**Mains flip clock with a timed outlet**

**Who and why**
- For bedrooms and kitchens in Japan. The owner wants to read the time across the room and have a radio, lamp or small rice cooker come on at a set time.
- People move between the 50 Hz and 60 Hz regions and take the clock along.

**What it does**
- Shows hours and minutes in figures at least 20 mm high, readable in the dark.
- Hour and minutes change together.
- Within 2 minutes of true time after setting, with no drift. The owner changes the frequency without tools.
- Outlet: always on, off, or timed. Alternatively an alarm sounds at the set time.
- Timed switching comes once a day, set in steps of 15 minutes or finer, within 15 minutes of the setting, and lasts one to two hours.

**Limits**
- 190 wide, 145 deep, 90 mm high, without cord; 1 kg.
- Supply 100 V; outlet load 500 W.
- Plug and outlet to JIS C 8303: two blades 6.3 x 1.5 mm at 12.7 mm centres. There is no earth.
- Dry rooms, but humid summers and dust.

**Handling**
- Time and timer controls turn with 40 mN m or less.
- They survive 80 mN m either way, and 40 N sideways at the tip.
- The outlet withstands a 50 N pull.

**Business**
- 50,000 a year; factory cost 2,000 yen.
- We assemble and test in house. Contract suppliers cover die casting, circuit boards, machining, moulding, pressing, cabinet work, springs, cold heading, printing, plating and painting. Electrical parts come from catalogues.

## Design

**One timebase, two frequencies**

The clock may not drift, and the mains is already there, so a synchronous gear motor keeps the time. I order one that makes a turn an hour at 60 Hz. At 50 Hz it would lose ten minutes every hour. Two motor versions would not help an owner who moves house, so the ratio has to change. The motor carries wheels of 33 and 36 teeth, and a sliding gear has steps of 33 and 30. Both pairs add up to 66 teeth, so one centre distance of 19.8 mm serves both. 36:30 gives back the missing factor of 1.2.

A steel selector, reached through a slot in the floor, moves the sliding gear 8 mm along a square shaft. An over-centre leaf spring snaps it to either end, and pointed tooth ends let the wheels turn each other into mesh.

**Sixty flaps on one drum**

Separate drums for tens and units would need a carry mechanism. One drum with 60 flaps needs none: it turns once an hour and drops a flap every 6 degrees. The pivots lie on a 12.5 mm radius, 1.31 mm apart. With 1 mm holes that leaves webs of 0.31 mm. On a 10 mm radius the pitch would be 1.05 mm and the webs 0.05 mm, which cannot be moulded. Flaps 15 mm long give a pair about 30 mm high, enough for 20 mm figures.

For the hours I choose 24 flaps and one turn a day. A 12-hour drum would need further gears for a timer that acts once a day. With 24 flaps the timer's cam can sit on the hour drum's own shaft. From the change shaft, 15:90 and back 90:15 drive the minute drum at one turn an hour. The layshaft drives the hour drum through 21:84, so the reduction between the drums is 6 x 4 = 24.

The hour drum creeps only a quarter of a degree a minute, so its flap would leave the finger some minutes early. Tabs on minute flaps 40 to 59 therefore push a thin leaf in front of the hour flap, and it holds until flap 59 falls.

**A timer that moves slowly but switches fast**

500 W at 100 V is 5 A. A triac drops about 1.5 V, so it would put 7.5 W into a closed case and need a circuit board as well. A bought snap-action switch rated 10 A does neither, and that suits the cost target.

A plain cam edge at 18 mm radius moves 4.7 mm an hour. On a 45 degree slope, 0.5 mm of scatter in the switch would shift the time by 6 minutes. Instead, three noses on the cam ride on three tracks of a dial that the user sets. Once a day they drop 2 mm off vertical steps together. The switch stays closed for the 10 degree notch and 60% of the 30 degree ramp, less about 5 degrees for the nose. That is 23 degrees, or about 90 minutes at 4 minutes a degree.

The dial has 144 saw teeth, so one click is ten minutes. A spring click stops the cam from dragging it round.

Cam and dial could sit above the drums, but the flap pack stands about 49 mm high and the cam is 45 mm across. That makes 94 mm, over the limit before there is a case. In line with the drums, everything fits on one shaft 122 mm long.

**Setting without harm**

The time knob turns the drums through a pair of mitre gears and a ratchet. The motor must not be forced, so a friction clutch sits on its shaft. An 11 N spring acts at mean radii of 6.75 mm on the disc and 2.4 mm at its own end. With a friction of 0.25 the clutch slips at 11 x 0.25 x 9.15 = 25 mN m, well under the motor's 60. Turned backward, the knob clicks over the ratchet.

The knob shafts are 3 mm brass. 40 N at the knob's tip acts 20 mm beyond the front bearing and gives 800/2.65 = 302 MPa. A 2.5 mm shaft would see 521 MPa, too much for half-hard brass at roughly 350.

**Steel box, no earth**

A moulded box would insulate by itself. I choose sheet steel because it contains a fault in the 5 A wiring. The price is that all live parts need double or reinforced insulation: double-insulated leads, and a motor, buzzer and mode switch ordered for it. The sheet is 0.8 mm. Chassis and cover then weigh about 184 g each (29,300 mm2 x 0.8 mm), and at 1.2 mm the whole clock would pass 1 kg. The rear wall carries the outlet, so two screws tie it to tabs on the cover and one to the frame. It stands 0.3 mm clear of the cover at each side, which leaves 0.18 mm after both powder coats.

**How it is made**

At 50,000 a year, progressive dies pay for chassis, cover, frame, plates and leaf springs. They ask for one thickness a piece and for bend reliefs, and drawn collars save loose nuts in thin sheet. Gears, drums and cam are moulded, with their teeth along the pull. Large wheels are acetal, which hardly swells in humid summers, and most small ones are nylon, which runs well against it. The bezel is flame-retardant ABS. Flaps are printed and die cut from PVC. Shafts are cut or headed from brass wire, except the square one, which is turned from bar. All are knurled, so gears press on without screws.

Motor, switches, outlet, buzzer, neon lamp, fuse, cord set, clips and screws are bought.

**Assembly**

A comb holds the flaps until each drum's end disc is pressed on. Selector, knob shafts, motor and clutch go into the frame first. The other shafts and the drums follow from the open right side, phased by a pin through gauge holes, and the side plate closes it. Dial, cam and timer switch go on at the left, then mode switch, lamp, bezel and knobs. The movement is screwed into the wired chassis, the leads are joined, and the cover closes the case.

**Check against the brief**

- Size: met. 171 mm wide, 131 deep from cord bushing to knob tip, 78.5 high on its feet, within 190 x 145 x 90.
- Mass: met, 840 g against 1 kg.
- Figures: the flap pair, about 30 mm high, has room for 20 mm, but the print is not in the model yet and must be drawn to that height. Reading by the neon lamp is to be tested.
- Hour and minutes together: to be tested. The leaf's overlap on the hour flap is estimated at only 0.5 mm or more. Its worst case must be worked out from the play of the parts.
- Within 2 minutes: to be tested. Play in the square and the teeth is about 6 degrees, so the clock starts about a minute late after setting. Tabbed flaps may fall some 18 s late. The ratios are exact, so it drifts only with the mains or if the clutch slips.
- Frequency: ratios met, 33:33 and 36:30. Changing by fingertip is to be tested, as the selector's toothed tip stands only 0.3 mm out of the floor. If fingers slip, it must stand out further.
- Outlet modes and alarm: met, by a four-position lever switch. The buzzer sounds until the lever is moved or the 90 minutes end.
- Timer: ten-minute steps against 15, met. Accuracy of about 10 minutes and duration of about 90 are to be tested.
- 500 W: met by the bought units for resistive loads, 5 A against a 6.3 A fuse, 7 A cord, 10 A switches and 15 A outlet. The inner leads still have to be ordered for it. Cold lamps draw about ten times their current at first, so the makers must still confirm switches and fuse for them.
- Plug and outlet: met, bought to JIS C 8303.
- No earth: not met yet. The unearthed steel case relies wholly on the insulation, and the timer switch, a plain microswitch screwed to a steel shelf, is not yet specified for that. Before release, the timer switch, outlet, fuse block, lamp, crimp caps, inner leads and the cord's split cores inside the case must all have double or reinforced insulation from the steel, like the motor. The model still lacks this insulation for them.
- Knob torque: to be tested. I estimate 30 mN m for the time knob and 26 for the timer knob. Clutch friction above about 0.35 would break the limit and call for a softer spring.
- 80 mN m: to be tested. Turned the wrong way, the time knob slips. The timer's click carries 18 N and buckles at about 27.
- 40 N sideways: to be tested, at 302 MPa in the time shaft. The timer shaft has only the 1 mm flange as a bearing, so it tilts until it leans on the bezel. If that strains bezel or pinion, it needs a second bearing.
- 50 N on the outlet: to be tested. The rear wall's give matters more than the screws.
- Humidity and dust: to be tested. The case is not sealed, and has sound holes and the selector's slot.
- Cost: not costed, so the 2,000 yen stay open until suppliers have quoted. The shared shaft, the single timer switch, pressed-on gears and no circuit board serve it.

Some weak spots are still open. The collars tapped M3 in the chassis have walls of only 0.4 mm. Their stripping torque must be tested, and press nuts fitted if they fail. The 0.08 mm press fits of drum discs and change wheel need close moulding, which the moulder must confirm. The cut edges of the case hold powder poorly and may rust, so chassis and cover must be zinc plated before painting.

design.py (build123d, millimetres) builds the pieces and their assembly, and ends with product, the parts list, where each made piece names the folder of its shop programs. Part 1 of 2:

FILE: design.py
"""Mains flip clock with a timer outlet. It lies on its top: the front is +x, the clock's own "up" is -z."""
from math import acos, atan2, cos, degrees, pi, radians, sin, tan

from build123d import *


def polar(r, angle, about=(0, 0)):
    return about[0] + r * cos(radians(angle)), about[1] + r * sin(radians(angle))


# Case
DEPTH, WIDTH, TOP, BOTTOM = 100, 165, 3, 68
SKIN, SKIN_R, COVER_R = 0.8, 0.8, 2
FLOOR, WALL_Y = BOTTOM - SKIN, WIDTH / 2 - SKIN
REAR_Y = WALL_Y - 0.3  # the rear wall's edges leave room in the cover for both coats of powder
RELIEF_X, RELIEF_D, FLANGE_H = 6.6, 3.2, 14
FEET = [(x, y) for x in (24, 88) for y in (-58.5, 58.5)]
FOOT_D, FOOT_TIP_D, FOOT_H, FOOT_SEAT = 20, 16.5, 10.5, 5.5
COVER_SCREWS = [(24, 59.5), (88, 59.5)]  # x, z
BASE_SCREWS = [(73, -35), (73, 35)]
REAR_SCREWS, REAR_TAB, BRACE_SCREW = [(-58, 10), (58, 10)], 24, (17, 36)  # (y, z): they tie the rear wall to the cover and to the frame
EMBOSSES, EMBOSS_H = [((49, -36.5), 34), ((33, 21.5), 13)], 1.2  # centre, flat top
SLOT_X, SLOT_Y, SLOT_L, SLOT_W = 46, 8.5, 16, 2.2
LABEL_AT, LABEL_W, LABEL_T = (41.5, 9.5), 3.6, 0.1
CORD_Y, CORD_Z, CORD_HOLE, CORD_FLATS, CORE_D = 67.5, 57, 10, 8.9, 2.7
OUTLET_Y, OUTLET_Z, OUTLET_W, OUTLET_H, OUTLET_L, OUTLET_FLANGE, OUTLET_SEAT, OUTLET_SCREW = -61, 46.5, 22, 11, 17, 2.2, 1.4, 9.5
OUTLET_SCREWS = [(OUTLET_Y, OUTLET_Z + way * OUTLET_SCREW) for way in (1, -1)]
SOUND_AT, SOUND_D, SOUND_PITCH = (OUTLET_Y, 23), 2.5, 4.5  # holes behind the buzzer
BLADE_W, BLADE_T, BLADE_L, BLADE_PITCH = 6.3, 1.5, 17, 12.7  # JIS C 8303
BEZEL_W, BEZEL_H, BEZEL_D, BEZEL_WALL, BEZEL_RIM, CHEEK_H = 171, 71, 13, 2.5, 3.2, 1.6
FRONT = DEPTH + BEZEL_D
KNOB_X, KNOB_Y, KNOB_D, KNOB_L, FLUTES = 114, 31, 8.4, 11, 20
KNOB_BORE = 8.5  # it takes the knurled end of its shaft
LEVER, LEVER_TILT, LEVER_D, LEVER_L, LEVER_CHAMFER = (107.5, -69, 28.5), 25, 4.7, 12, 0.3
BAT_D, BAT_L, LEVER_SEAT, LEVER_BORE, DRILL_POINT, GLUE_GAP = 2.5, 13, 5.5, 8, 0.75, 0.05
DISPLAY, DIAL_OPENING = (-11, 68, 36), (44, 12, 18)  # middle y, width, height
PANE_Y, PANE_W, PANE_H, PANE_T = 1, 106, 41, 1.5
BEZEL_SCREWS, RIB_Y = [(-60, 15), (-60, 52), (56, 58)], 72  # screws in (y, z)

# Gear train: the axles lie along y, and their places are (x, z)
MODULE, BACKLASH = 0.6, 0.06  # every tooth is thinned by this
PINION, LAY_WHEEL, LAY_PINION, HOUR_WHEEL = 15, 90, 21, 84  # 6 x 4 = 24
AT_60, AT_50 = (33, 33), (36, 30)  # teeth of the motor's wheel and of the shift gear
MITRE, DIAL_PINION, DIAL_WHEEL, BEVEL_FACE = 16, 18, 72, 2.4
RATCHET, RATCHET_R, RATCHET_H = 60, 9, 0.35  # the time knob clicks over these teeth when it is turned backward
CENTRES, CHANGE_CENTRES = MODULE * (PINION + LAY_WHEEL) / 2, MODULE * sum(AT_60) / 2
LAY_WAY, CHANGE_WAY, MOTOR_WAY = 177, 136, -90
AXLE = (78, 32)
LAY = polar(CENTRES, LAY_WAY, AXLE)
CHANGE = polar(CENTRES, CHANGE_WAY, LAY)
MOTOR = polar(CHANGE_CENTRES, MOTOR_WAY, CHANGE)
ROD, ROD_FLAT, ROD_CHAMFER, SQUARE = 3, 0.5, 0.3, 5  # the shift gear slides on the square of the change shaft
RUN, BEARING, KNURLED, PUSH, TIGHT, END_PLAY = 0.2, 0.15, -0.02, -0.05, -0.08, 0.1
SPIGOT, SPIGOT_FLAT, HUB_D = 7.5, 0.6, 6.5
GROOVE_D, GROOVE_W, CLIP_T, WASHER_T = 2.3, 0.65, 0.6, 0.5  # DIN 6799, ISO 7089
PRESSED = {LAY_WHEEL: (3.3, 2, 2.5), LAY_PINION: (0.6, 3, 3), PINION: (1.9, 4.5, 1.5)}  # lengths of outer hub, teeth and inner hub
RING_W, SHIFT, SHIFT_L, POINT = 4, 8, 10, 35  # the ends of the change gears' teeth are pointed, at POINT degrees a side
SHIFT_Y = SLOT_Y + SHIFT / 2
CLUTCH_Y, CLUTCH_L, CLUTCH_R, CLUTCH_T, CLUTCH_HUB = SHIFT_Y + RING_W + 0.4, SHIFT + 2 * RING_W + 0.8, 7.5, 2.2, 5
PIN_R, PIN_D, GUIDE_D = 7, 3, 5.4  # a driver turns the ratchet or the cam by two pins, so that it slides freely under torque
DRIVER_T, DRIVER_L, DRIVER_GUIDE, CLICK_T = 1.5, 2.2, 2.8, 1.5
SLEEVE_D = 5  # the ratchet slides on this sleeve of the setting gear
SPRINGS = {"click": (0.4, 6.5, 3.8), "cam": (0.4, 6.5, 12), "drum": (0.3, 4.5, 2.6), "friction": (0.7, 5.5, 5.7)}  # wire, outside, fitted length
MOTOR_CLIPS = [CLUTCH_Y + SPRINGS["friction"][2] + WASHER_T, CLUTCH_Y - CLUTCH_L - CLUTCH_HUB - CLIP_T]
MITRE_R, MITRE_BACK = MODULE * MITRE / 2, -2
CLICK_Y = KNOB_Y + MITRE_R - MITRE_BACK + CLICK_T + RATCHET_H
CLICK_DRIVER_Y = CLICK_Y + CLICK_T + SPRINGS["click"][2]

# Frame
PLATE, PLATE_R, PEG_D, PEG_H = 1, 1, 2, 0.6
M3_HOLE = 3.2  # ISO 273, fine
BEND = PLATE + PLATE_R
RIGHT, LEFT = -50, 24  # inner faces of the side plates
FRAME_TOP, FRAME_REAR, FRAME_FRONT, BASE_FRONT, TAB_X = 9, 19, 105, 98, 39
SHELF_Z = FRAME_TOP - PLATE_R
PLATE_SCREWS, EAR_TOP = [(66, 61), (91.5, 61)], 57.3  # the side plate goes on last, onto two ears of the base
MOTOR_D, MOTOR_H, MOTOR_BOSS, MOTOR_OFFSET, MOTOR_EARS = 35, 20, 9, 8, 42
MOTOR_CAN = (MOTOR[0], MOTOR[1] - MOTOR_OFFSET)
MOTOR_SCREWS = [polar(MOTOR_EARS / 2, way, MOTOR_CAN) for way in (-45, 135)]
BUZZER, BUZZER_EARS = (48, 17), 32
BUZZER_SCREWS = [polar(BUZZER_EARS / 2, way, BUZZER) for way in (0, 180)]
MODE_NOSE, MODE_EARS = (6, 9), 22
MODE_SCREWS = [(LEVER[1], LEVER[2] + way * MODE_EARS / 2) for way in (-1, 1)]
LAMP_SCREW, LAMP_DROP, LAMP_D, LAMP_L = (-11, 60), 6.5, 6, 26
BAND_T, BAND_SLIT = 0.5, 0.4  # the lamp's clip
BAND_EARS = 2 * BAND_T + BAND_SLIT
BAR_Z, BAR_X, BAR_W = 7.5, 99, 9  # BAR_Z: the face that carries the fingers
BAR_SCREW, BAR_PEG = (BAR_X, 12.5), (BAR_X, 21)
LEAF, LEAF_R, STRIP, STRIP_R = 0.1, 0.4, 0.2, 0.8  # strip of the fingers; of the holdback and the dial's click

# Selector: two shoulder rivets guide it, and a leaf spring on its crest snaps it to either end
FORK, FORK_W, GUIDE_SPAN, GUIDE_Z, SHOULDER_D, SHOULDER_L = SHIFT_L + 0.3, 7, 31, 58, 4, PLATE + 0.15
SELECTOR_TOP, CREST, CREST_Y = CHANGE[1] - 8.5, 35, SLOT_Y - SHIFT / 2  # CREST: the slope of its flanks
CREST_Z = SELECTOR_TOP - SHIFT / 2 * tan(radians(CREST))
LIP_Z, DETENT_T, DETENT_R, DETENT_RIVETS = 42, 0.3, 1.8, [(42.3, -28), (42.3, -21)]

# Display
MINUTES, HOURS, TABBED = 60, 24, range(10, 30)  # it stands at half past; flaps 40 to 59 carry tabs
# Each flap lies back on the root of the next, and is so thick that it leans forward when it leaves the finger
FLAP_T, EAR_W, PIVOT_D, SWING = ({MINUTES: m, HOURS: h} for m, h in ((0.3, 0.8), (0.6, 0.8), (1, 1.5), (76, 80)))
PIVOT_R, DISC_R, DISC_T, DISC_GAP = 12.5, 14, 1.5, 0.2
BARREL_D, SOCKET = 9.4, (-3.5, 0.3)  # the socket of a disc, from its inner face
GAUGE_R, GAUGE_D = 7.2, 2.1  # a pin through plates and drums phases them at half past, and marks the first flaps
FLAP_W, FLAP_L, FLAP_LEAN, EAR_L, TAB_W = 25.5, 15, 80, 1.6, 4.4
MINUTE_EDGE, HOUR_EDGE = -16.5, -5.5  # the edges of the flaps that face each other
MINUTE_Y, HOUR_Y, SPAN = MINUTE_EDGE - FLAP_W / 2, HOUR_EDGE + FLAP_W / 2, FLAP_W + 2 * DISC_GAP
FINGER_X, FINGER_Z = AXLE[0] + 15.5, AXLE[1] - 15  # the hour flap passes from finger to holdback at 50 minutes
BAR_RIVETS = [(BAR_X, MINUTE_Y), (BAR_X, HOUR_Y)]
HOLD_Y, HOLD_X, HOLD_W, HOLD_SCREW, HOLD_PEG = MINUTE_EDGE + TAB_W + 0.8, AXLE[0] - 9, 4, (57.5, 61), (65, 61)  # the holdback's stem
HOLD_TOP, HOLD_H, HOLD_CREST, HOLD_EXIT, REST_R = AXLE[1] - 20.5, 8.5, AXLE[0] + 11.8, 30, 10
HOLD_LIP = FINGER_X + 1.4  # it passes in front of the hour flap wherever the play of screw and peg leaves it

# Timer
DIAL_Y, DIAL_R, DIAL_L, DIAL_BACK, DIAL_TURN, TICKS = KNOB_Y + MODULE * DIAL_PINION / 2, 22, 12, -1.5, 30, 48
CLICKS, CLICK_R, CLICK_H, CLICK_W, CLICK_SLANT = 144, 21, 0.45, 3, 30  # the dial turns one way only, ten minutes a click
CLICK_SCREW, CLICK_PEG = [(DIAL_Y + DIAL_L - 1, z) for z in (47.5, 54)]
TRACKS, LIFT, NOSE = (12, 15, 18), 2, 2.5  # three noses, each on its own track, drop off a step together once a day
NOTCH, EXIT = 10, 30  # degrees; the switch is closed for about 90 minutes
CAM_Y, CAM_R, CAM_T, CAM_L = DIAL_Y + DIAL_L + LIFT + NOSE, 22.5, 1.5, 9.5
CAM_DRIVER_Y = CAM_Y + CAM_T + SPRINGS["cam"][2]
PINION_X, PINION_BOSS = AXLE[0] + MODULE * DIAL_WHEEL / 2, 3
PINION_ROOM = (PINION_X - 3, PINION_X + 1.2, AXLE[1] - 3.5, AXLE[1] + 3.5)  # a window in the left plate clears the dial pinion's teeth
PLUNGER, SWITCH_T, SWITCH_SET = 0.8, 10.3, 2  # the plunger stands 2.8 out when free and trips at 1.6; slots set the switch
SWITCH_X, SWITCH_Y = AXLE[0] + 5, CAM_Y + CAM_T + PLUNGER
SWITCH_HOLES = [(-20.2, 2.8), (2, 13.1)]  # V-size microswitch, from the root of its plunger
SWITCH_SCREWS = [(SWITCH_X + x, SWITCH_Y + y) for x, y in SWITCH_HOLES]

# Solder lugs of the bought units, fuse, crimp caps, grommet and clips for the leads
MOTOR_LUGS, BUZZER_LUGS, SWITCH_LUGS, FUSE_LUGS = (4, -4), (5, -5), (13, 7), (10, -10)
MODE_POLES, MODE_LUGS = (-2.5, 2.5), {"on": 10, "off": 5, "common": 0, "timer": -5, "alarm": -10}
FUSE, FUSE_H, FUSE_PEG = (66, 30), 14, -8
CRIMP_L, CRIMP_N = (26, 72, 39), (26, 60, 39)
WALL_CLIPS, BASE_CLIP, CLIP_EYE, GROMMET, GROMMET_D = [(y, 57) for y in (40, 0, -40)], (90, 12), 2.7, (91, 59), 7

# Shafts: both ends, the knurls under the pressed pieces, and where a collar begins
MITRE_END, OVERHANG, COLLAR_D, COLLAR_T = TAB_X - END_PLAY - CHANGE[0], PLATE + 1.5, 6, 1
PINION_Y, GATE_ROOM = RIGHT + 3 * END_PLAY, 0.8  # the square stays clear of the stub of the drive pinion's gate
SQUARE_Y = (PINION_Y + sum(PRESSED[PINION]) + GATE_ROOM, LEFT - END_PLAY)
SHAFTS = {
    "drum": (RIGHT - OVERHANG, CAM_DRIVER_Y + DRIVER_L + 0.5, [(LEFT - 4.8, LEFT - 1.5), (CAM_DRIVER_Y - 2.5, CAM_DRIVER_Y + 2)], LEFT - COLLAR_T),
    "lay": (RIGHT - OVERHANG, LEFT + OVERHANG, [(RIGHT + 1, RIGHT + 7), (LEFT - 6, LEFT - 1)], None),
    "change": (RIGHT - OVERHANG, CLICK_DRIVER_Y + DRIVER_L + 0.5, [(RIGHT + 1, RIGHT + 6), (CLICK_DRIVER_Y - 2.5, CLICK_DRIVER_Y + 2)], None),
    "time": (CHANGE[0] + 4, KNOB_X + KNOB_BORE, [(CHANGE[0] + 5, CHANGE[0] + 12), (KNOB_X + 1, KNOB_X + KNOB_BORE - 1)], FRAME_FRONT + END_PLAY),
    "timer": (PINION_X - PINION_BOSS, KNOB_X + KNOB_BORE, [(PINION_X - 2, PINION_X + 3.5), (KNOB_X + 1, KNOB_X + KNOB_BORE - 1)], FRAME_FRONT + WASHER_T),
}

UP, DOWN, CUT = (Align.CENTER, Align.CENTER, Align.MIN), (Align.CENTER, Align.CENTER, Align.MAX), Mode.SUBTRACT


# Features that several pieces share

def across(y):
    """The plane at y, drawn in (x, z). Its normal is -y."""
    return Plane.XZ.offset(-y)


def panel(u0, u1, v0, v1, r=0, mode=Mode.ADD):
    with Locations(((u0 + u1) / 2, (v0 + v1) / 2)):
        RectangleRounded(u1 - u0, v1 - v0, r, mode=mode) if r else Rectangle(u1 - u0, v1 - v0, mode=mode)


def pad(plane, box, depth, r=0, taper=0, mode=Mode.ADD):
    """Extrudes the rectangle box = (u0, u1, v0, v1)."""
    with BuildSketch(plane) as outline:
        panel(*box, r)
    extrude(outline.sketch, depth, taper=taper, mode=mode)


def turned(*outline, mode=Mode.ADD):
    """Revolves an outline of (radius, z) about the z axis."""
    with BuildSketch(Plane.XZ) as section:
        Polygon(*outline, align=None)
    revolve(section.sketch, Axis.Z, mode=mode)


def hub(z0, z1, d=HUB_D):
    """A boss that stands on z0, with 1 degree of draft."""
    turned((0, z0), (d / 2, z0), (d / 2 - abs(z1 - z0) * tan(radians(1)), z1), (0, z1))


def pins(z, length):
    """The two pins whose tips pass through a driver."""
    with Locations((0, 0, z)), PolarLocations(PIN_R, 2, 90):
        Cone(PIN_D / 2 + length * tan(radians(0.6)), PIN_D / 2, length, align=UP)


def blend(*diameters, r=0.4):
    """Rounds the roots of the bosses that have these diameters."""
    fillet([e for e in edges().filter_by(GeomType.CIRCLE) if round(2 * e.radius, 3) in diameters], r)


def rod(z0, z1, play=0, d=ROD, flat=0, mode=CUT):
    """A round or a D section along z, with its flat toward -x: a bore, unless it is added."""
    with BuildSketch(Plane.XY.offset(z0)) as section:
        Circle((d + play) / 2)
        if flat:
            panel(-d, flat - (d + play) / 2, -d, d, mode=CUT)
    extrude(section.sketch, z1 - z0, mode=mode)


def folded(plane, path, width, t=PLATE, r=PLATE_R):
    """Sheet bent along its middle line, with inside radius r."""
    with BuildSketch(plane) as section:
        with BuildLine():
            FilletPolyline(*path, radius=r + t / 2)
        trace(line_width=t)
    extrude(section.sketch, width, dir=plane.z_dir)


def holes(plane, spots, d, reach=1.2):
    with Locations(*[plane * Pos(*spot) for spot in spots]):
        Cylinder(d / 2, 2 * reach, mode=CUT)


def collars(plane, spots, side, t=PLATE):
    """Drawn collars 1 high on one side of the plane, tapped M3."""
    with Locations(*[plane * Pos(*spot) for spot in spots]):
        Cylinder((3 + t) / 2, 1, align=UP if side > 0 else DOWN)
    holes(plane, spots, 3)


def peg(plane, spot, side):
    """A locating peg, half sheared out of a plate whose middle is the plane."""
    with Locations(plane * Pos(*spot, side * (PLATE + PEG_H) / 2)):
        Cylinder(PEG_D / 2, PEG_H)
    with Locations(plane * Pos(*spot, -side * (PLATE - PEG_H) / 2)):
        Cylinder(PEG_D / 2, PEG_H, mode=CUT)


def groove(z):
    """For an E-clip that stands on z."""
    z0 = z + (CLIP_T - GROOVE_W) / 2
    turned((GROOVE_D / 2, z0), (ROD, z0), (ROD, z0 + GROOVE_W), (GROOVE_D / 2, z0 + GROOVE_W), mode=CUT)


def flank(count):
    """Radius and half angle of a 20 degree involute tooth at its root, its foot, its middle and its tip."""
    pitch = MODULE * count / 2
    base, root, tip = pitch * cos(radians(20)), pitch - 1.25 * MODULE, pitch + MODULE
    foot = max(base, root + 0.1)
    involute = lambda r: tan(acos(base / r)) - acos(base / r)
    half = lambda r: degrees((pi * MODULE / 2 - BACKLASH) / (2 * pitch) + involute(pitch) - involute(r))
    return [(root, half(foot))] + [(r, half(r)) for r in (foot, (foot + tip) / 2, tip)]


def tooth_gap(count):
    """The gap between two teeth, on the x axis."""
    side = [polar(r, 180 / count - half) for r, half in flank(count)]
    other = [(x, -y) for x, y in side]
    beyond = side[3][0] + MODULE / 2
    with BuildSketch() as gap:
        with BuildLine():
            Polyline(side[1], side[0], other[0], other[1])
            ThreePointArc(*side[1:])
            ThreePointArc(*other[1:])
            Polyline(side[3], (beyond, side[3][1]), (beyond, other[3][1]), other[3])
        make_face()
    return gap.sketch


def spur(count, z0, z1, phase=0):
    """A spur gear with a tooth on +x, or a gap if phase is 1."""
    gap = tooth_gap(count)
    with BuildSketch(Plane.XY.offset(z0)) as wheel:
        Circle(MODULE * (count / 2 + 1) - 0.01)
        with PolarLocations(0, count, (1 - phase) * 180 / count):
            add(gap, mode=CUT)
    extrude(wheel.sketch, z1 - z0)


def point_teeth(count, z, way, phase=0):
    """Points the teeth in the end face z, which looks along way, so that they turn each other into mesh."""
    sections = []
    for r in (MODULE * (count / 2 - 1.1), MODULE * (count / 2 + 1.1)):
        half = r * tan(pi / count) - 0.03
        sections.append(Wire.make_polygon([(r, -half, z), (r, half, z), (r, 0, z - way * half / tan(radians(POINT)))]))
    with PolarLocations(0, count, (1 - phase) * 180 / count):
        add(Solid.make_loft(sections, ruled=True), mode=CUT)


def bevel(count, mate, face, back):
    """A straight bevel gear with a tooth on +x. Its pitch circle lies at z = 0 and its apex above."""
    r, apex, cone = MODULE * count / 2, MODULE * mate / 2, atan2(count, mate)
    tip_r, tip_z, toe = r + MODULE * cos(cone), MODULE * sin(cone), 1 - face * sin(cone) / r
    toe_z = apex - (apex - tip_z) * toe
    turned((0, back), (tip_r, back), (tip_r, tip_z), (tip_r * toe, toe_z), (0, toe_z))
    back_cone = Plane((0, 0, -r * tan(cone)), x_dir=(cos(cone), 0, sin(cone)), z_dir=(-sin(cone), 0, cos(cone)))
    heel = back_cone * tooth_gap(count / cos(cone)).face()
    gap = Solid.make_loft([heel.outer_wire().scale(f, about=(0, 0, apex)) for f in (toe - 1.5 * sin(cone) / r, 1 + 2.5 * sin(cone) / r)], ruled=True)
    with PolarLocations(0, count, 180 / count):
        add(gap, mode=CUT)


def ratchet_teeth(z=0):
    """Saw teeth under the face z. Their steep sides lead anticlockwise."""
    with BuildPart(mode=Mode.PRIVATE) as tooth:
        with BuildSketch(Plane.YZ.offset(6.6)):
            Polygon((-0.05, 0), (-0.57, 0), (-0.05, -RATCHET_H), align=None)
        extrude(amount=2.2, dir=(1, 0, 0))
    with Locations((0, 0, z)), PolarLocations(0, RATCHET):
        add(tooth.part)


def pivot_holes(count):
    """The flaps' holes, and the gauge hole."""
    with PolarLocations(PIVOT_R, count, 180 / count):
        Cylinder(PIVOT_D[count] / 2, 5, mode=CUT)
    holes(Plane.XY, [(GAUGE_R, 0)], GAUGE_D, 2.5)


def barrel():
    """The hollow middle of a drum, with a D spigot for its end disc."""
    hub(0, SPAN + SOCKET[0], BARREL_D)
    blend(BARREL_D, HUB_D)
    rod(SPAN + SOCKET[0], SPAN + SOCKET[1], 0, SPIGOT, SPIGOT_FLAT, Mode.ADD)
    turned((0, 1), (1.8, 1), (2.1, SPAN + SOCKET[1]), (0, SPAN + SOCKET[1]), mode=CUT)

# Case

def make_chassis():
    side, floor, flange_x = WALL_Y - SKIN / 2, BOTTOM - SKIN / 2, RELIEF_X + RELIEF_D / 2
    with BuildPart() as chassis:
        folded(across(REAR_Y), [(SKIN / 2, TOP + SKIN + 0.2), (SKIN / 2, floor), (flange_x, floor)], 2 * REAR_Y, SKIN, SKIN_R)
        fillet(chassis.edges().filter_by(Axis.X).group_by(Axis.Z)[0], COVER_R)
        path = [(-side, BOTTOM - FLANGE_H), (-side, floor), (side, floor), (side, BOTTOM - FLANGE_H)]
        folded(Plane.YZ.offset(flange_x), path, DEPTH - 0.2 - flange_x, SKIN, SKIN_R)
        fillet(chassis.edges().filter_by(Axis.Y).filter_by_position(Axis.Z, BOTTOM - FLANGE_H, BOTTOM - FLANGE_H), 2)
        with BuildSketch(Plane.XY.offset(FLOOR)):
            with Locations((RELIEF_X, -WALL_Y), (RELIEF_X, WALL_Y)):
                SlotOverall(5.2, RELIEF_D, rotation=90)
            with Locations((SLOT_X, SLOT_Y)):
                RectangleRounded(SLOT_W, SLOT_L, 0.5)
        extrude(amount=SKIN, mode=CUT)
        for centre, top in EMBOSSES:
            for z, mode in ((BOTTOM, Mode.ADD), (FLOOR, CUT)):
                with Locations((*centre, z)):
                    Cone(top / 2 + EMBOSS_H, top / 2, EMBOSS_H, align=UP, mode=mode)
        fillet([e for e in chassis.edges().filter_by(GeomType.CIRCLE) if e.radius > 5], 0.3)
        holes(Plane.XY.offset(FLOOR), BASE_SCREWS, 3.4)
        collars(Plane.XY.offset(FLOOR), FEET, -1, SKIN)
        for way in (-1, 1):
            collars(across(way * (WALL_Y - SKIN)), COVER_SCREWS, way, SKIN)
        rear = Plane.YZ.offset(SKIN)
        holes(rear, [FUSE, BRACE_SCREW, *REAR_SCREWS], 3.4)
        holes(rear, [(FUSE[0], FUSE[1] + FUSE_PEG)], 2.4)
        collars(rear, OUTLET_SCREWS, 1, SKIN)
        with BuildSketch(rear):
            with Locations((CORD_Y, CORD_Z)):  # its flats keep the bushing from turning
                Circle(CORD_HOLE / 2)
                Rectangle(CORD_FLATS, CORD_HOLE + 1, mode=Mode.INTERSECT)
            with Locations((OUTLET_Y, OUTLET_Z)):
                RectangleRounded(OUTLET_W + 0.3, OUTLET_H + 0.3, 1)
            with Locations(SOUND_AT), GridLocations(SOUND_PITCH, SOUND_PITCH, 6, 3):
                Circle(SOUND_D / 2)
        extrude(amount=-SKIN, mode=CUT)
    return chassis.part


def make_cover():
    side, top, edge = (WIDTH - SKIN) / 2, TOP + SKIN / 2, BOTTOM - 0.7
    with BuildPart() as cover:
        folded(Plane.YZ, [(-side, edge), (-side, top), (side, top), (side, edge)], DEPTH, SKIN, COVER_R)
        fillet(cover.edges().filter_by(Axis.Y).group_by(Axis.Z)[-1].group_by(Axis.X)[0], 2)
        holes(Plane.XZ, COVER_SCREWS, 3.4, WIDTH)
        for y, z in REAR_SCREWS:  # tabs behind the rear wall
            pad(Plane.XY.offset(TOP), (-1, 3, y - REAR_TAB / 2 - 1.2, y + REAR_TAB / 2 + 1.2), SKIN, 0.4, mode=CUT)
            folded(across(y + REAR_TAB / 2), [(4, top), (1.5 * SKIN, top), (1.5 * SKIN, z + 5)], REAR_TAB, SKIN, SKIN_R)
        collars(Plane.YZ.offset(2 * SKIN), REAR_SCREWS, 1, SKIN)
    return cover.part


def make_bezel():
    """Drawn in the product's (y, z), and rising from its rear face."""
    half, inner, ceiling = BEZEL_W / 2, BEZEL_W / 2 - BEZEL_RIM, Plane.XY.offset(BEZEL_D - BEZEL_WALL)
    boss_l = BEZEL_D - BEZEL_WALL - (FRAME_FRONT - DEPTH)
    with BuildPart() as bezel:
        pad(Plane.XY, (-half, half, 0, BEZEL_H), BEZEL_D, 2.8, taper=1)
        fillet(bezel.edges().group_by(Axis.Z)[-1], 2.2)
        with BuildSketch(Plane.YZ) as sunk:  # the underside lies lower between the two cheeks
            low = BEZEL_H - CHEEK_H
            Polygon((low, 0), (BEZEL_H, 0), (BEZEL_H, BEZEL_D), (low - 4, BEZEL_D + 1), (low - 4, BEZEL_D), (low - 0.25, BEZEL_D), align=None)
            fillet(sunk.vertices().sort_by_distance((low - 0.25, BEZEL_D))[0], 2.2)
        extrude(amount=inner, both=True, mode=CUT)
        pad(Plane.XY, (-inner, inner, BEZEL_RIM, low - BEZEL_WALL), BEZEL_D - BEZEL_WALL, 1, taper=1, mode=CUT)
        for y in (-RIB_Y, RIB_Y):  # ribs that reach under the cover and the chassis
            for z, wall in ((TOP + SKIN + 1.7, 1), (FLOOR - 1.7, low - 1)):
                pad(ceiling, (y - 0.9, y + 0.9, z - 1.5, z + 1.5), -ceiling.origin.Z - 3, taper=0.6)
                pad(ceiling, (y - 0.7, y + 0.7, min(z, wall), max(z, wall)), -ceiling.origin.Z, taper=0.6)
        with Locations(*[ceiling * Pos(*spot) for spot in BEZEL_SCREWS]):
            Cone(2.35, 2.5, boss_l, align=DOWN)
            with Locations((0, 0, -boss_l)):
                Cylinder(0.85, boss_l + 0.8, align=UP, mode=CUT)
        with BuildSketch(ceiling):
            for y, width, height in (DISPLAY, DIAL_OPENING):
                with Locations((y, AXLE[1])):
                    RectangleRounded(width, height, 2)
            with Locations(LEVER[1:]):
                SlotOverall(14.5, LEVER_D + 0.8, rotation=90)
            with Locations((KNOB_Y, AXLE[1]), (KNOB_Y, CHANGE[1])):
                Circle((ROD + 0.8) / 2)
        extrude(amount=BEZEL_WALL, mode=CUT)
    return bezel.part


def make_window():
    with BuildPart() as window:
        pad(Plane.XY, (-PANE_W / 2, PANE_W / 2, -PANE_H / 2, PANE_H / 2), PANE_T, 2)
        holes(Plane.XY, [(KNOB_Y - PANE_Y, 0)], 5, 2)
    return window.part


def make_foot():
    with BuildPart() as foot:
        Cone(FOOT_D / 2, FOOT_TIP_D / 2, FOOT_H, align=UP)
        turned((0, FOOT_SEAT), (4.1, FOOT_SEAT), (4.3, FOOT_H), (0, FOOT_H), mode=CUT)
        fillet(foot.edges().group_by(Axis.Z)[-1].sort_by(SortBy.RADIUS)[-1], 1.5)
        fillet(foot.edges().group_by(Axis.Z)[-1].sort_by(SortBy.RADIUS)[0], 0.5)
        turned((4.6, 0), (7.6, 0), (7.2, 3), (4.8, 3), mode=CUT)  # cored from below
        blend(8.2, 9.6, 14.4, r=0.8)
        Hole(1.7)
    return foot.part


def make_knob():
    with BuildPart() as knob:
        hub(0, KNOB_L, KNOB_D + 0.2)
        fillet(knob.edges().group_by(Axis.Z)[-1], 1.2)
        with PolarLocations(KNOB_D / 2 + 0.3, FLUTES, 180 / FLUTES):
            Cone(0.5, 0.7, KNOB_L, align=UP, mode=CUT)
        rod(0, KNOB_BORE, PUSH)
    return knob.part


def make_lever():
    with BuildPart() as lever:
        Cylinder(LEVER_D / 2, LEVER_L, align=UP)
        chamfer(lever.edges().group_by(Axis.Z)[-1], LEVER_CHAMFER)
        turned((0, 0), (BAT_D / 2, 0), (BAT_D / 2, LEVER_BORE), (0, LEVER_BORE + DRILL_POINT), mode=CUT)
    return lever.part


def make_label():
    with BuildPart() as label:
        pad(Plane.XY, (-LABEL_W / 2, LABEL_W / 2, -SLOT_L / 2, SLOT_L / 2), LABEL_T, 1.2)
    return label.part


# Movement

def side_plate(y, way):
    """The outline and the holes that both plates have."""
    pad(across(y), (FRAME_REAR, FRAME_FRONT - BEND, FRAME_TOP, FLOOR - BEND), -way * PLATE, 1.5)
    holes(across(y), [AXLE, LAY, CHANGE], ROD + BEARING)
    holes(across(y), [BAR_SCREW], M3_HOLE)
    holes(across(y), [BAR_PEG], PEG_D + 0.1)
    holes(across(y), [polar(GAUGE_R, 0, AXLE)], GAUGE_D)


def make_frame():
    """The base and the left plate."""
    ear, left, base, front = RIGHT + PLATE / 2, LEFT + PLATE / 2, FLOOR - PLATE / 2, FRAME_FRONT - PLATE / 2
    edge, foot, guide, z = FRAME_FRONT - BEND, FLOOR - BEND, SLOT_X + PLATE, CHANGE[1]
    base_x, (tongue_x, tongue_y), hold = guide + BEND - PLATE / 2, BASE_SCREWS[1], HOLD_Y + STRIP + PLATE / 2
    with BuildPart() as frame:
        side_plate(LEFT, 1)
        pad(Plane.XY.offset(FLOOR), (base_x, BASE_FRONT - BEND, RIGHT + BEND + 0.5, LEFT - BEND - 0.5), -PLATE)
        folded(Plane.YZ.offset(base_x), [(LEFT - 4, base), (left, base), (left, foot - 1)], tongue_x - base_x)
        for x, _ in PLATE_SCREWS:
            folded(Plane.YZ.offset(x - 4.5), [(ear, EAR_TOP), (ear, base), (ear + 4, base)], 9)
        # the motor's seat, with a brace to the rear wall
        pad(across(LEFT), (4, FRAME_REAR + 2, MOTOR[1] - 12, MOTOR[1] + 12), -PLATE, 1.5)
        folded(Plane.XY.offset(BRACE_SCREW[1] - 8), [(5, left), (SKIN + PLATE / 2, left), (SKIN + PLATE / 2, BRACE_SCREW[0] - 5)], 16)
        # a tongue for the second screw and a tab for the time shaft, lanced from the plate; a tab for the holdback, from the base
        pad(across(LEFT - BEND), (tongue_x - 5.7, tongue_x + 5.7, 48, FLOOR), -BEND - PLATE, mode=CUT)
        pad(Plane.XY.offset(FLOOR), (tongue_x - 4.5, tongue_x + 4.5, 0, tongue_y + 5), -PLATE, 2)
        pad(across(LEFT), (TAB_X - BEND, TAB_X + 11.5, z - 6.2, z + 6.2), -PLATE, 0.5, mode=CUT)
        folded(Plane.XY.offset(z - 5), [(TAB_X - 3, left), (TAB_X + PLATE / 2, left), (TAB_X + PLATE / 2, KNOB_Y + 4)], 10)
        pad(Plane.XY.offset(FLOOR), (HOLD_SCREW[0] - 5.2, HOLD_X + 2.7, hold - 10, hold + 2.5), -PLATE, 0.5, mode=CUT)
        folded(Plane.YZ.offset(HOLD_SCREW[0] - 4), [(hold, EAR_TOP), (hold, base), (hold + 4, base)], HOLD_X + 5.5 - HOLD_SCREW[0])
        # front flange, switch shelf, lamp flange, and the selector's guide with a lip for its spring
        folded(Plane.XY.offset(AXLE[1] - 6), [(edge - 1, left), (front, left), (front, KNOB_Y + 6)], foot - AXLE[1] + 4.5)
        pad(Plane.YZ.offset(FRAME_FRONT), (KNOB_Y, BEZEL_SCREWS[2][0] + 5, CLICK_SCREW[1] - 4, foot - 1.5), -PLATE, 1.5)
        shelf, lamp, lip, (_, lip_y) = SHELF_Z - PLATE / 2, BASE_FRONT - PLATE / 2, LIP_Z + PLATE / 2, DETENT_RIVETS[1]
        folded(Plane.YZ.offset(SWITCH_X - 25), [(left, FRAME_TOP + 1), (left, shelf), (SWITCH_Y + 18, shelf)], 32)
        folded(across(LAMP_SCREW[0] + 6), [(lamp - 3, base), (lamp, base), (lamp, LAMP_SCREW[1] - 4.5)], 12)
        folded(across(SLOT_Y + 9), [(base_x + 1, base), (guide, base), (guide, GUIDE_Z - 6)], GUIDE_SPAN + 18)
        folded(across(lip_y + 3.5), [(guide, GUIDE_Z), (guide, lip), (guide - 8.5, lip)], 14)
        with BuildSketch(Plane.YZ.offset(guide)):
            with Locations((SLOT_Y, GUIDE_Z), (SLOT_Y - GUIDE_SPAN, GUIDE_Z)):
                SlotCenterToCenter(SHIFT, SHOULDER_D + RUN)
        extrude(amount=PLATE, both=True, mode=CUT)
        with BuildSketch(Plane.XY.offset(SHELF_Z)):
            with Locations(*SWITCH_SCREWS):
                SlotCenterToCenter(SWITCH_SET, 3.2, rotation=90)
        extrude(amount=-PLATE, mode=CUT)
        pad(across(LEFT), PINION_ROOM, -PLATE, 0.5, mode=CUT)
        holes(across(LEFT), [MOTOR], MOTOR_BOSS + 0.1)
        holes(across(LEFT), [GROMMET], GROMMET_D)
        holes(Plane.YZ.offset(TAB_X), [(KNOB_Y, z)], ROD + BEARING)
        holes(Plane.YZ.offset(front), [(KNOB_Y, z), (KNOB_Y, AXLE[1])], ROD + BEARING)
        holes(Plane.YZ.offset(front), BEZEL_SCREWS[2:], 2.6)
        holes(Plane.XY.offset(lip), DETENT_RIVETS, 2.1)
        collars(Plane.XY.offset(FLOOR - PLATE), BASE_SCREWS, -1)
        collars(across(LEFT), MOTOR_SCREWS, 1)
        collars(across(RIGHT + PLATE), PLATE_SCREWS, -1)
        collars(across(hold + PLATE / 2), [HOLD_SCREW], -1)
        collars(Plane.YZ.offset(SKIN + PLATE), [BRACE_SCREW], 1)
        collars(Plane.YZ.offset(BASE_FRONT - PLATE), [LAMP_SCREW], -1)
        collars(Plane.YZ.offset(FRAME_FRONT - PLATE), [CLICK_SCREW], -1)
        peg(across(hold), HOLD_PEG, 1)
        peg(Plane.YZ.offset(front), CLICK_PEG, 1)
    return frame.part


def make_side_plate():
    right, front = RIGHT - PLATE / 2, FRAME_FRONT - PLATE / 2
    with BuildPart() as plate:
        side_plate(RIGHT, -1)
        folded(Plane.XY.offset(FRAME_TOP + 2), [(front - 2, right), (front, right), (front, LEVER[1] - 7)], 46)
        with BuildSketch(Plane.YZ.offset(front)):
            with Locations(LEVER[1:]):
                RectangleRounded(MODE_NOSE[0] + 0.4, MODE_NOSE[1] + 0.4, 0.5)
        extrude(amount=PLATE, both=True, mode=CUT)
        holes(across(RIGHT), PLATE_SCREWS, M3_HOLE)
        holes(Plane.YZ.offset(front), MODE_SCREWS, M3_HOLE)
        holes(Plane.YZ.offset(front), BEZEL_SCREWS[:2], 2.6)
        collars(across(RIGHT), BUZZER_SCREWS, -1)
    return plate.part


def make_crossbar():
    right, left, web, end = RIGHT + PLATE / 2, LEFT - PLATE / 2, BAR_Z - PLATE / 2, BAR_PEG[1] + 3.5
    with BuildPart() as bar:
        folded(Plane.YZ.offset(BAR_X - BAR_W / 2), [(right, end), (right, web), (left, web), (left, end)], BAR_W)
        fillet(bar.edges().filter_by(Axis.Y).group_by(Axis.Z)[-1], 2)
        holes(Plane.XY.offset(BAR_Z), BAR_RIVETS, 2.1)
        collars(across(RIGHT + PLATE), [BAR_SCREW], -1)
        collars(across(LEFT - PLATE), [BAR_SCREW], 1)
        peg(across(right), BAR_PEG, 1)
        peg(across(left), BAR_PEG, -1)
    return bar.part


def make_finger_spring():
    x, z = FINGER_X + LEAF / 2, BAR_Z + LEAF / 2
    with BuildPart() as spring:
        pad(Plane.XY.offset(BAR_Z), (BAR_X - BAR_W / 2, BAR_X + BAR_W / 2, MINUTE_Y - 3, HOUR_Y + 3), LEAF, 1)
        for y in (MINUTE_Y, HOUR_Y):
            folded(across(y + 1.25), [(BAR_X, z), (x, z), (x, FINGER_Z)], 2.5, LEAF, LEAF_R)
        holes(Plane.XY.offset(BAR_Z), BAR_RIVETS, 2.1)
    return spring.part


def make_holdback():
    """It rests on the ring of the minute disc. The tabs run up its long ramp and push its lip in front of the hour flap;
    past the crest it presses the last of them forward, so that flap 59 is thrown and not pinched."""
    stem, crest, lip = HOLD_Y + STRIP / 2, MINUTE_EDGE + 0.4, HOLD_LIP
    path = [(HOLD_X - HOLD_W / 2, stem), (AXLE[0], stem), (HOLD_CREST, crest), (lip, crest + (lip - HOLD_CREST) * tan(radians(HOLD_EXIT))), (lip, HOUR_EDGE - 1)]
    with BuildPart() as leaf:
        folded(Plane.XY.offset(HOLD_TOP), path, HOLD_H, STRIP, STRIP_R)
        with BuildSketch(across(HOLD_Y)):
            panel(HOLD_X - HOLD_W / 2, HOLD_X + HOLD_W / 2, HOLD_TOP, HOLD_SCREW[1])
            panel(HOLD_SCREW[0] - 3.5, HOLD_X + HOLD_W / 2, EAR_TOP, HOLD_SCREW[1] + 3.5, 1)
        extrude(amount=-STRIP)
        holes(across(HOLD_Y), [HOLD_SCREW], 3.1)
        holes(across(HOLD_Y), [HOLD_PEG], PEG_D + 0.1)
    return leaf.part


def make_dial_click():
    """Its tip lies on the dial's teeth, beside the ticks, and is their index. As a strut it stops the knob from turning backward."""
    x, tip_x, tip_z, (y, z) = FRAME_FRONT + STRIP / 2, AXLE[0] + CLICK_R + 0.17, AXLE[1] + 0.08, CLICK_SCREW
    knee = tip_z + (x - tip_x) / tan(radians(CLICK_SLANT))
    with BuildPart() as click:
        folded(across(y + CLICK_W / 2), [(x, z), (x, knee), (tip_x, tip_z)], CLICK_W, STRIP, STRIP_R)
        pad(Plane.YZ.offset(FRAME_FRONT), (y - 3.5, y + 3.5, z - 4, CLICK_PEG[1] + 3), STRIP, 1)
        holes(Plane.YZ.offset(x), [CLICK_SCREW], 3.1)
        holes(Plane.YZ.offset(x), [CLICK_PEG], PEG_D + 0.1)
    return click.part


def flap(count, tab=False):
    """Its pivot line is the x axis."""
    with BuildPart() as piece:
        with BuildSketch() as outline:
            panel(-FLAP_W / 2, FLAP_W / 2, -EAR_W[count] / 2, FLAP_L)
            if tab:
                panel(0, FLAP_W / 2 + TAB_W, FLAP_L - 3.5, FLAP_L)
            fillet(outline.vertices().group_by(Axis.Y)[-1], 1)
            Rectangle(FLAP_W + 2 * EAR_L, EAR_W[count])
        extrude(amount=FLAP_T[count] / 2, both=True)
    return piece.part


def make_minute_flap():
    return flap(MINUTES)


def make_tab_flap():
    return flap(MINUTES, tab=True)


def make_hour_flap():
    return flap(HOURS)


def make_minute_drum():
    """The drum spring bears on its pinion, and holds it against the hour drum."""
    end = RIGHT + SPRINGS["drum"][2] - (MINUTE_Y - SPAN / 2)
    with BuildPart() as drum:
        Cylinder(DISC_R, DISC_T, align=DOWN)
        spur(PINION, end, -DISC_T)
        barrel()
        pivot_holes(MINUTES)
        rod(end, 1, RUN)
    return drum.part


def make_hour_drum():
    """It is pressed up to the collar of its shaft, which bears on the left plate."""
    end = HOUR_Y + SPAN / 2 - LEFT + COLLAR_T
    with BuildPart() as drum:
        spur(HOUR_WHEEL, -2, 0)
        hub(-2, end)
        barrel()
        pivot_holes(HOURS)
        rod(end, 1, KNURLED)
    return drum.part

def end_disc(count):
    """The noses of the two discs bear on each other."""
    nose = (HOUR_EDGE - MINUTE_EDGE) / 2 - DISC_GAP
    with BuildPart() as disc:
        Cylinder(DISC_R, DISC_T, align=UP)
        hub(0, SOCKET[0], 11)
        hub(DISC_T, nose, 8.5 if count == MINUTES else 5.2)  # the wider one has room for its gate
        if count == MINUTES:  # the holdback presses on this ring
            top = HOLD_Y + 0.2 - MINUTE_EDGE - DISC_GAP
            turned((REST_R - 0.7, DISC_T), (REST_R + 0.7, DISC_T), (REST_R + 0.6, top), (REST_R - 0.6, top))
        pivot_holes(count)
        rod(*SOCKET, TIGHT, SPIGOT, SPIGOT_FLAT)
        rod(0, nose, RUN)
    return disc.part


def make_minute_disc():
    return end_disc(MINUTES)


def make_hour_disc():
    return end_disc(HOURS)


def pressed_gear(count):
    """z = 0 is the hub's end that runs against a side plate."""
    outer, width, inner = PRESSED[count]
    with BuildPart() as gear:
        spur(count, outer, outer + width)
        hub(outer, 0)
        hub(outer + width, outer + width + inner)
        blend(HUB_D)
        rod(0, outer + width + inner, KNURLED)
    return gear.part


def make_lay_wheel():
    return pressed_gear(LAY_WHEEL)


def make_lay_pinion():
    return pressed_gear(LAY_PINION)


def make_drive_pinion():
    return pressed_gear(PINION)


def make_shift_gear():
    with BuildPart() as gear:
        spur(AT_60[1], 0, RING_W)
        spur(AT_50[1], -RING_W, 0)
        point_teeth(AT_60[1], RING_W, 1)
        point_teeth(AT_50[1], -RING_W, -1)
        turned((0, -2), (6.7, -2), (6.9, RING_W), (0, RING_W), mode=CUT)
        hub(-2, SHIFT_L / 2, 10)
        hub(-RING_W, -SHIFT_L / 2, 10)
        blend(10, 13.4)
        Box(SQUARE + RUN, SQUARE + RUN, SHIFT_L, mode=CUT)
    return gear.part


def make_clutch_wheel():
    """The 60 Hz wheel. It carries the 50 Hz wheel, and slips on the motor's shaft when the time is set."""
    with BuildPart() as wheel:
        spur(AT_60[0], 0, RING_W)
        point_teeth(AT_60[0], RING_W, 1)
        hub(RING_W, CLUTCH_L - RING_W, 9)
        rod(CLUTCH_L - RING_W, CLUTCH_L - 0.2, 0, SPIGOT, SPIGOT_FLAT, Mode.ADD)
        rod(0, CLUTCH_L, BEARING)
    return wheel.part


def make_change_wheel():
    with BuildPart() as wheel:
        spur(AT_50[0], 0, RING_W, phase=1)
        point_teeth(AT_50[0], 0, -1, phase=1)
        rod(0, RING_W, TIGHT, SPIGOT, SPIGOT_FLAT)
    return wheel.part


def make_clutch_disc():
    """The friction spring presses the change wheel on its rim at z = 0: the clutch slips at about 25 N mm, and has no play."""
    with BuildPart() as disc:
        turned((0, 0.5), (CLUTCH_R - 2, 0.5), (CLUTCH_R - 1.5, 0), (CLUTCH_R, 0), (CLUTCH_R, CLUTCH_T), (0, CLUTCH_T))
        hub(CLUTCH_T, CLUTCH_HUB)
        blend(HUB_D)
        rod(0, CLUTCH_HUB, PUSH, flat=ROD_FLAT)
    return disc.part


def make_ratchet():
    with BuildPart() as ratchet:
        Cylinder(RATCHET_R, CLICK_T, align=UP)
        pins(CLICK_T, SPRINGS["click"][2] + DRIVER_T)
        ratchet_teeth()
        rod(0, CLICK_T, RUN, SLEEVE_D)
    return ratchet.part


def make_driver():
    """Its spring stands on the face z = 0."""
    with BuildPart() as driver:
        Cylinder(PIN_R + 3, DRIVER_T, align=UP)
        hub(0, -DRIVER_GUIDE, GUIDE_D)
        hub(DRIVER_T, DRIVER_L)
        with PolarLocations(PIN_R, 2, 90):
            Hole((PIN_D + RUN) / 2)
        rod(-DRIVER_GUIDE, DRIVER_L, KNURLED)
    return driver.part


def make_selector():
    """As set to 60 Hz. Its fork takes the hub of the shift gear; one arm is lanced from the web."""
    (x, z), arm, tip, crest = CHANGE, (FORK + PLATE) / 2, BOTTOM + 0.3, CREST_Y + SHIFT / 2
    with BuildPart() as selector:
        with BuildSketch(Plane.YZ.offset(SLOT_X)):
            panel(SHIFT_Y - GUIDE_SPAN - 4.5, SHIFT_Y + 3.5, SELECTOR_TOP, FLOOR - 2.2)
            panel(SHIFT_Y - 3.5, SHIFT_Y + 3.5, z, tip)
            Polygon((crest - SHIFT / 2, SELECTOR_TOP), (crest, CREST_Z), (crest + SHIFT / 2, SELECTOR_TOP), align=None)
            panel(SHIFT_Y - 26.8, SHIFT_Y - 3.5, z - FORK_W / 2 - 1.2, z + FORK_W / 2 + 1.2, 0.5, CUT)
            with Locations((SHIFT_Y, tip)), GridLocations(2, 0, 3, 1):
                SlotOverall(1.6, 1, rotation=90, mode=CUT)
        extrude(amount=PLATE / 2, both=True)
        folded(Plane.XY.offset(z - FORK_W / 2), [(x + 2.5, SHIFT_Y - arm), (SLOT_X, SHIFT_Y - arm), (SLOT_X, SHIFT_Y + arm), (x + 2.5, SHIFT_Y + arm)], FORK_W)
        holes(across(SHIFT_Y), [CHANGE], SQUARE + 2.8, FORK)
        holes(Plane.YZ.offset(SLOT_X), [(SHIFT_Y, GUIDE_Z), (SHIFT_Y - GUIDE_SPAN, GUIDE_Z)], 3.05)
    return selector.part


def make_selector_spring():
    """Its nose bears on a flank of the selector's crest, and presses the gears on until their teeth enter."""
    z, r, slope = LIP_Z - DETENT_T / 2, DETENT_R + DETENT_T / 2, radians(43)
    nose = SELECTOR_TOP - (r + DETENT_T / 2) / cos(radians(CREST)) + r / cos(slope)
    (x, first), (_, second) = DETENT_RIVETS
    path = [(first - 3.2, z), (second + 4.5, z), (CREST_Y - 4 / tan(slope), nose - 4), (CREST_Y, nose), (CREST_Y + 2.5 / tan(slope), nose - 2.5)]
    with BuildPart() as leaf:
        folded(Plane.YZ.offset(x - 3.1), path, 7.8, DETENT_T, DETENT_R)
        holes(Plane.XY.offset(z), DETENT_RIVETS, 2.1)
    return leaf.part


def make_mitre_gear():
    end = MITRE_R - MITRE_END
    with BuildPart() as gear:
        bevel(MITRE, MITRE, BEVEL_FACE, MITRE_BACK)
        hub(MITRE_BACK, end)
        rod(end, 3, KNURLED)
    return gear.part


def make_setting_gear():
    """It runs free on the change shaft, with its nose on the left plate, and drives the ratchet forward only.
    Its sleeve takes the thrust of the teeth to the driver."""
    back, nose = MITRE_BACK - CLICK_T, KNOB_Y + MITRE_R - LEFT - PLATE
    tail, bore = KNOB_Y + MITRE_R - (CLICK_DRIVER_Y - DRIVER_GUIDE - END_PLAY), (ROD + RUN) / 2
    with BuildPart() as gear:
        bevel(MITRE, MITRE, BEVEL_FACE, MITRE_BACK)
        rod(back, MITRE_BACK, 0, 2 * RATCHET_R, mode=Mode.ADD)
        ratchet_teeth(back)
        turned((0, 0), (2.6, 0), (2.5, nose), (0, nose))
        hub(back, tail, SLEEVE_D)
        turned((0, tail), (bore + 0.05, tail), (bore, back), (bore, nose), (0, nose), mode=CUT)
    return gear.part


def make_dial_pinion():
    """A wave washer draws its hub against the frame."""
    end = PINION_X - (FRAME_FRONT - PLATE)
    with BuildPart() as gear:
        bevel(DIAL_PINION, DIAL_WHEEL, BEVEL_FACE, -0.5)
        hub(-0.5, end, 7)
        hub(2, PINION_BOSS)
        rod(end, PINION_BOSS, KNURLED)
    return gear.part


def make_dial():
    """The setting drum, with a tick for each half hour, saw teeth for its click, and three notched tracks on its outer face."""
    r, face, band, end = DIAL_R, -DIAL_L, CLICK_W - DIAL_L, DIAL_Y - LEFT - PLATE
    with BuildPart() as dial:
        for k, track_r in enumerate(TRACKS):
            with BuildPart(mode=Mode.PRIVATE) as track:
                turned((track_r - 0.9, face), (track_r + 0.9, face), (track_r + 0.8, face - LIFT), (track_r - 0.8, face - LIFT))
                corners = ((0, face), (0, face - LIFT), (NOTCH + EXIT, face - LIFT), (NOTCH, face))
                with BuildSketch(Plane.YZ):
                    Polygon(*[(polar(track_r, angle)[1], z) for angle, z in corners], align=None)
                extrude(amount=r, dir=(1, 0, 0), mode=CUT)
            add(track.part.rotate(Axis.Z, k * 360 / len(TRACKS)))
        hub(DIAL_BACK, band, 2 * r)
        for start, length in ((0, 3), (360 / TICKS, 2)):
            with Locations((0, 0, band)), PolarLocations(r, TICKS // 2, start):
                Box(0.9, 0.5, length, align=UP, mode=CUT)
        with BuildSketch(Plane.XY.offset(face)):
            Polygon(*[polar(CLICK_R + h, k * 360 / CLICKS) for k in range(CLICKS) for h in (CLICK_H, 0)], align=None)
        extrude(amount=CLICK_W)
        bevel(DIAL_WHEEL, DIAL_PINION, BEVEL_FACE, DIAL_BACK)
        turned((0, face + 2), (r - 2.8, face + 2), (r - 2.6, 2), (0, 2), mode=CUT)
        hub(face + 2, end, 7.5)
        bore = (ROD + RUN) / 2
        turned((0, face), (bore + 0.2, face), (bore, face + 3.5), (bore, end - 6), (bore + 0.2, end), (0, end), mode=CUT)
    return dial.part


def make_cam():
    with BuildPart() as cam:
        Cylinder(CAM_R, CAM_T, align=UP)
        hub(CAM_T, CAM_L, GUIDE_D)
        pins(CAM_T, SPRINGS["cam"][2] + DRIVER_T + LIFT)
        for k, track_r in enumerate(TRACKS):
            with BuildSketch(Plane.YZ.rotated((0, 0, -k * 360 / len(TRACKS))).offset(track_r)):
                Polygon((0, 0), (-2.2, 0), (-0.9, -NOSE), (0, -NOSE), align=None)
            extrude(amount=1.3, both=True)
        rod(0, CAM_L, RUN)
    return cam.part


def shaft(name):
    start, end, _, collar = SHAFTS[name]
    with BuildPart() as piece:
        Cylinder(ROD / 2, end - start, align=UP)
        chamfer(piece.edges().filter_by(GeomType.CIRCLE), ROD_CHAMFER)
        if collar:
            rod(collar - start, collar - start + COLLAR_T, d=COLLAR_D, mode=Mode.ADD)
        if name == "change":
            pad(Plane.XY.offset(SQUARE_Y[0] - start), (-SQUARE / 2, SQUARE / 2) * 2, SQUARE_Y[1] - SQUARE_Y[0])
    return piece.part


def make_drum_shaft():
    return shaft("drum")


def make_layshaft():
    return shaft("lay")


def make_change_shaft():
    return shaft("change")


def make_time_shaft():
    return shaft("time")


def make_timer_shaft():
    return shaft("timer")


def tube(outer, inner, length):
    with BuildPart() as piece:
        Cylinder(outer / 2, length, align=UP)
        Hole(inner / 2)
    return piece.part


def spring(name):
    wire, outer, fitted = SPRINGS[name]
    return tube(outer, outer - 2 * wire, fitted)


def make_cam_spring():
    return spring("cam")


def make_click_spring():
    return spring("click")


def make_drum_spring():
    return spring("drum")


def make_friction_spring():
    return spring("friction")


# Bought parts

def screw(length, d=3, head=5.6, height=2.4, rim=1.1):
    with BuildPart() as piece:
        with BuildSketch(Plane.XZ):
            with BuildLine():
                Polyline((head / 2, rim), (head / 2, 0), (d / 2, 0), (d / 2, -length), (0, -length), (0, height), (head / 4, height))
                TangentArc((head / 4, height), (head / 2, rim), tangent=(1, -0.2))
            make_face()
        revolve(axis=Axis.Z)
        with BuildSketch(Plane.XZ, Plane.YZ):
            Polygon((-0.53 * d, height), (-d / 6, height / 3), (d / 6, height / 3), (0.53 * d, height), align=None)
        extrude(amount=0.35, both=True, mode=CUT)
    return piece.part


def rivet(d, grip):
    with BuildPart() as piece:
        head = [(0.3 * d, 0.6 * d), (0.7 * d, 0.35 * d), (0.875 * d, 0), (d / 2, 0)]
        turned((0, 0.6 * d), *head, *[(r, -grip - z) for r, z in head[::-1]], (0, -grip - 0.6 * d))
    return piece.part


def make_clip():
    with BuildPart() as clip:
        add(tube(6, GROOVE_D, CLIP_T))
        pad(Plane.XY, (-3, 0, -0.97, 0.97), CLIP_T, mode=CUT)
    return clip.part


def make_selector_rivet():
    """As set, with its shoulder on the selector at z = 0."""
    with BuildPart() as piece:
        turned((0, SHOULDER_L + 1), (3.5, SHOULDER_L + 1), (3.5, SHOULDER_L), (SHOULDER_D / 2, SHOULDER_L), (SHOULDER_D / 2, 0),
               (1.5, 0), (1.5, -PLATE), (2.2, -PLATE), (2, -PLATE - 0.6), (0, -PLATE - 0.6))
    return piece.part


def make_grommet():
    with BuildPart() as grommet:
        r = GROMMET_D / 2
        turned((2.3, -1.2), (r + 1.2, -1.2), (r + 1.2, 0), (r, 0), (r, PLATE), (r + 1.2, PLATE), (r + 1.2, PLATE + 1.2), (2.3, PLATE + 1.2))
    return grommet.part


def nut(d, flats, height):
    with BuildPart() as piece:
        with BuildSketch():
            RegularPolygon(flats / 2, 6, major_radius=False)
            Circle(d / 2, mode=CUT)
        extrude(amount=height)
    return piece.part


def lugs(*spots):
    """Solder lugs that stand along z."""
    with Locations(*spots):
        Box(0.8, 2.5, 8)


def make_motor():
    """z = 0 is its mounting face, and the z axis its output."""
    with BuildPart() as motor:
        with Locations((0, -MOTOR_OFFSET)):
            Cylinder(MOTOR_D / 2, MOTOR_H, align=DOWN)
        with BuildSketch():
            with Locations((0, -MOTOR_OFFSET)):
                SlotCenterToCenter(MOTOR_EARS, 7, rotation=-45)
        extrude(amount=-1)
        holes(Plane.XY, [(x - MOTOR[0], z - MOTOR[1]) for x, z in MOTOR_SCREWS], 3.2)
        Cylinder(MOTOR_BOSS / 2, PLATE, align=UP)
        holes(Plane.XY, [(0, 0)], ROD + 0.05, 8)
        lugs(*[(x, 0, -MOTOR_H) for x in MOTOR_LUGS])
    return motor.part


def make_motor_shaft():
    """z = 0 is the face of the motor's boss. Length, flat and grooves are as ordered from the motor's maker."""
    flat, end = LEFT - CLUTCH_Y + CLUTCH_L, LEFT - MOTOR_CLIPS[1] + 1.5
    with BuildPart() as piece:
        rod(-8, flat, mode=Mode.ADD)
        rod(flat, end, flat=ROD_FLAT, mode=Mode.ADD)
        for clip in MOTOR_CLIPS:
            groove(LEFT - clip - CLIP_T)
    return piece.part


def make_timer_switch():
    with BuildPart() as switch:
        pad(Plane.XY, (-23, 4.8, 0, 15.9), SWITCH_T, 2)
        holes(Plane.XY, SWITCH_HOLES, 3.1, SWITCH_T)
        pad(Plane.XZ, (-1.5, 1.5, SWITCH_T / 2 - 2.1, SWITCH_T / 2 + 2.1), -3, mode=CUT)
        for y in SWITCH_LUGS:
            pad(Plane.YZ.offset(-23), (y - 0.4, y + 0.4, 3, SWITCH_T - 3), -6)
    return switch.part


def make_plunger():
    with BuildPart() as plunger:
        pad(Plane.XY, (-1.4, 1.4, -PLUNGER, 2.9), 4, 1.2)
    return plunger.part
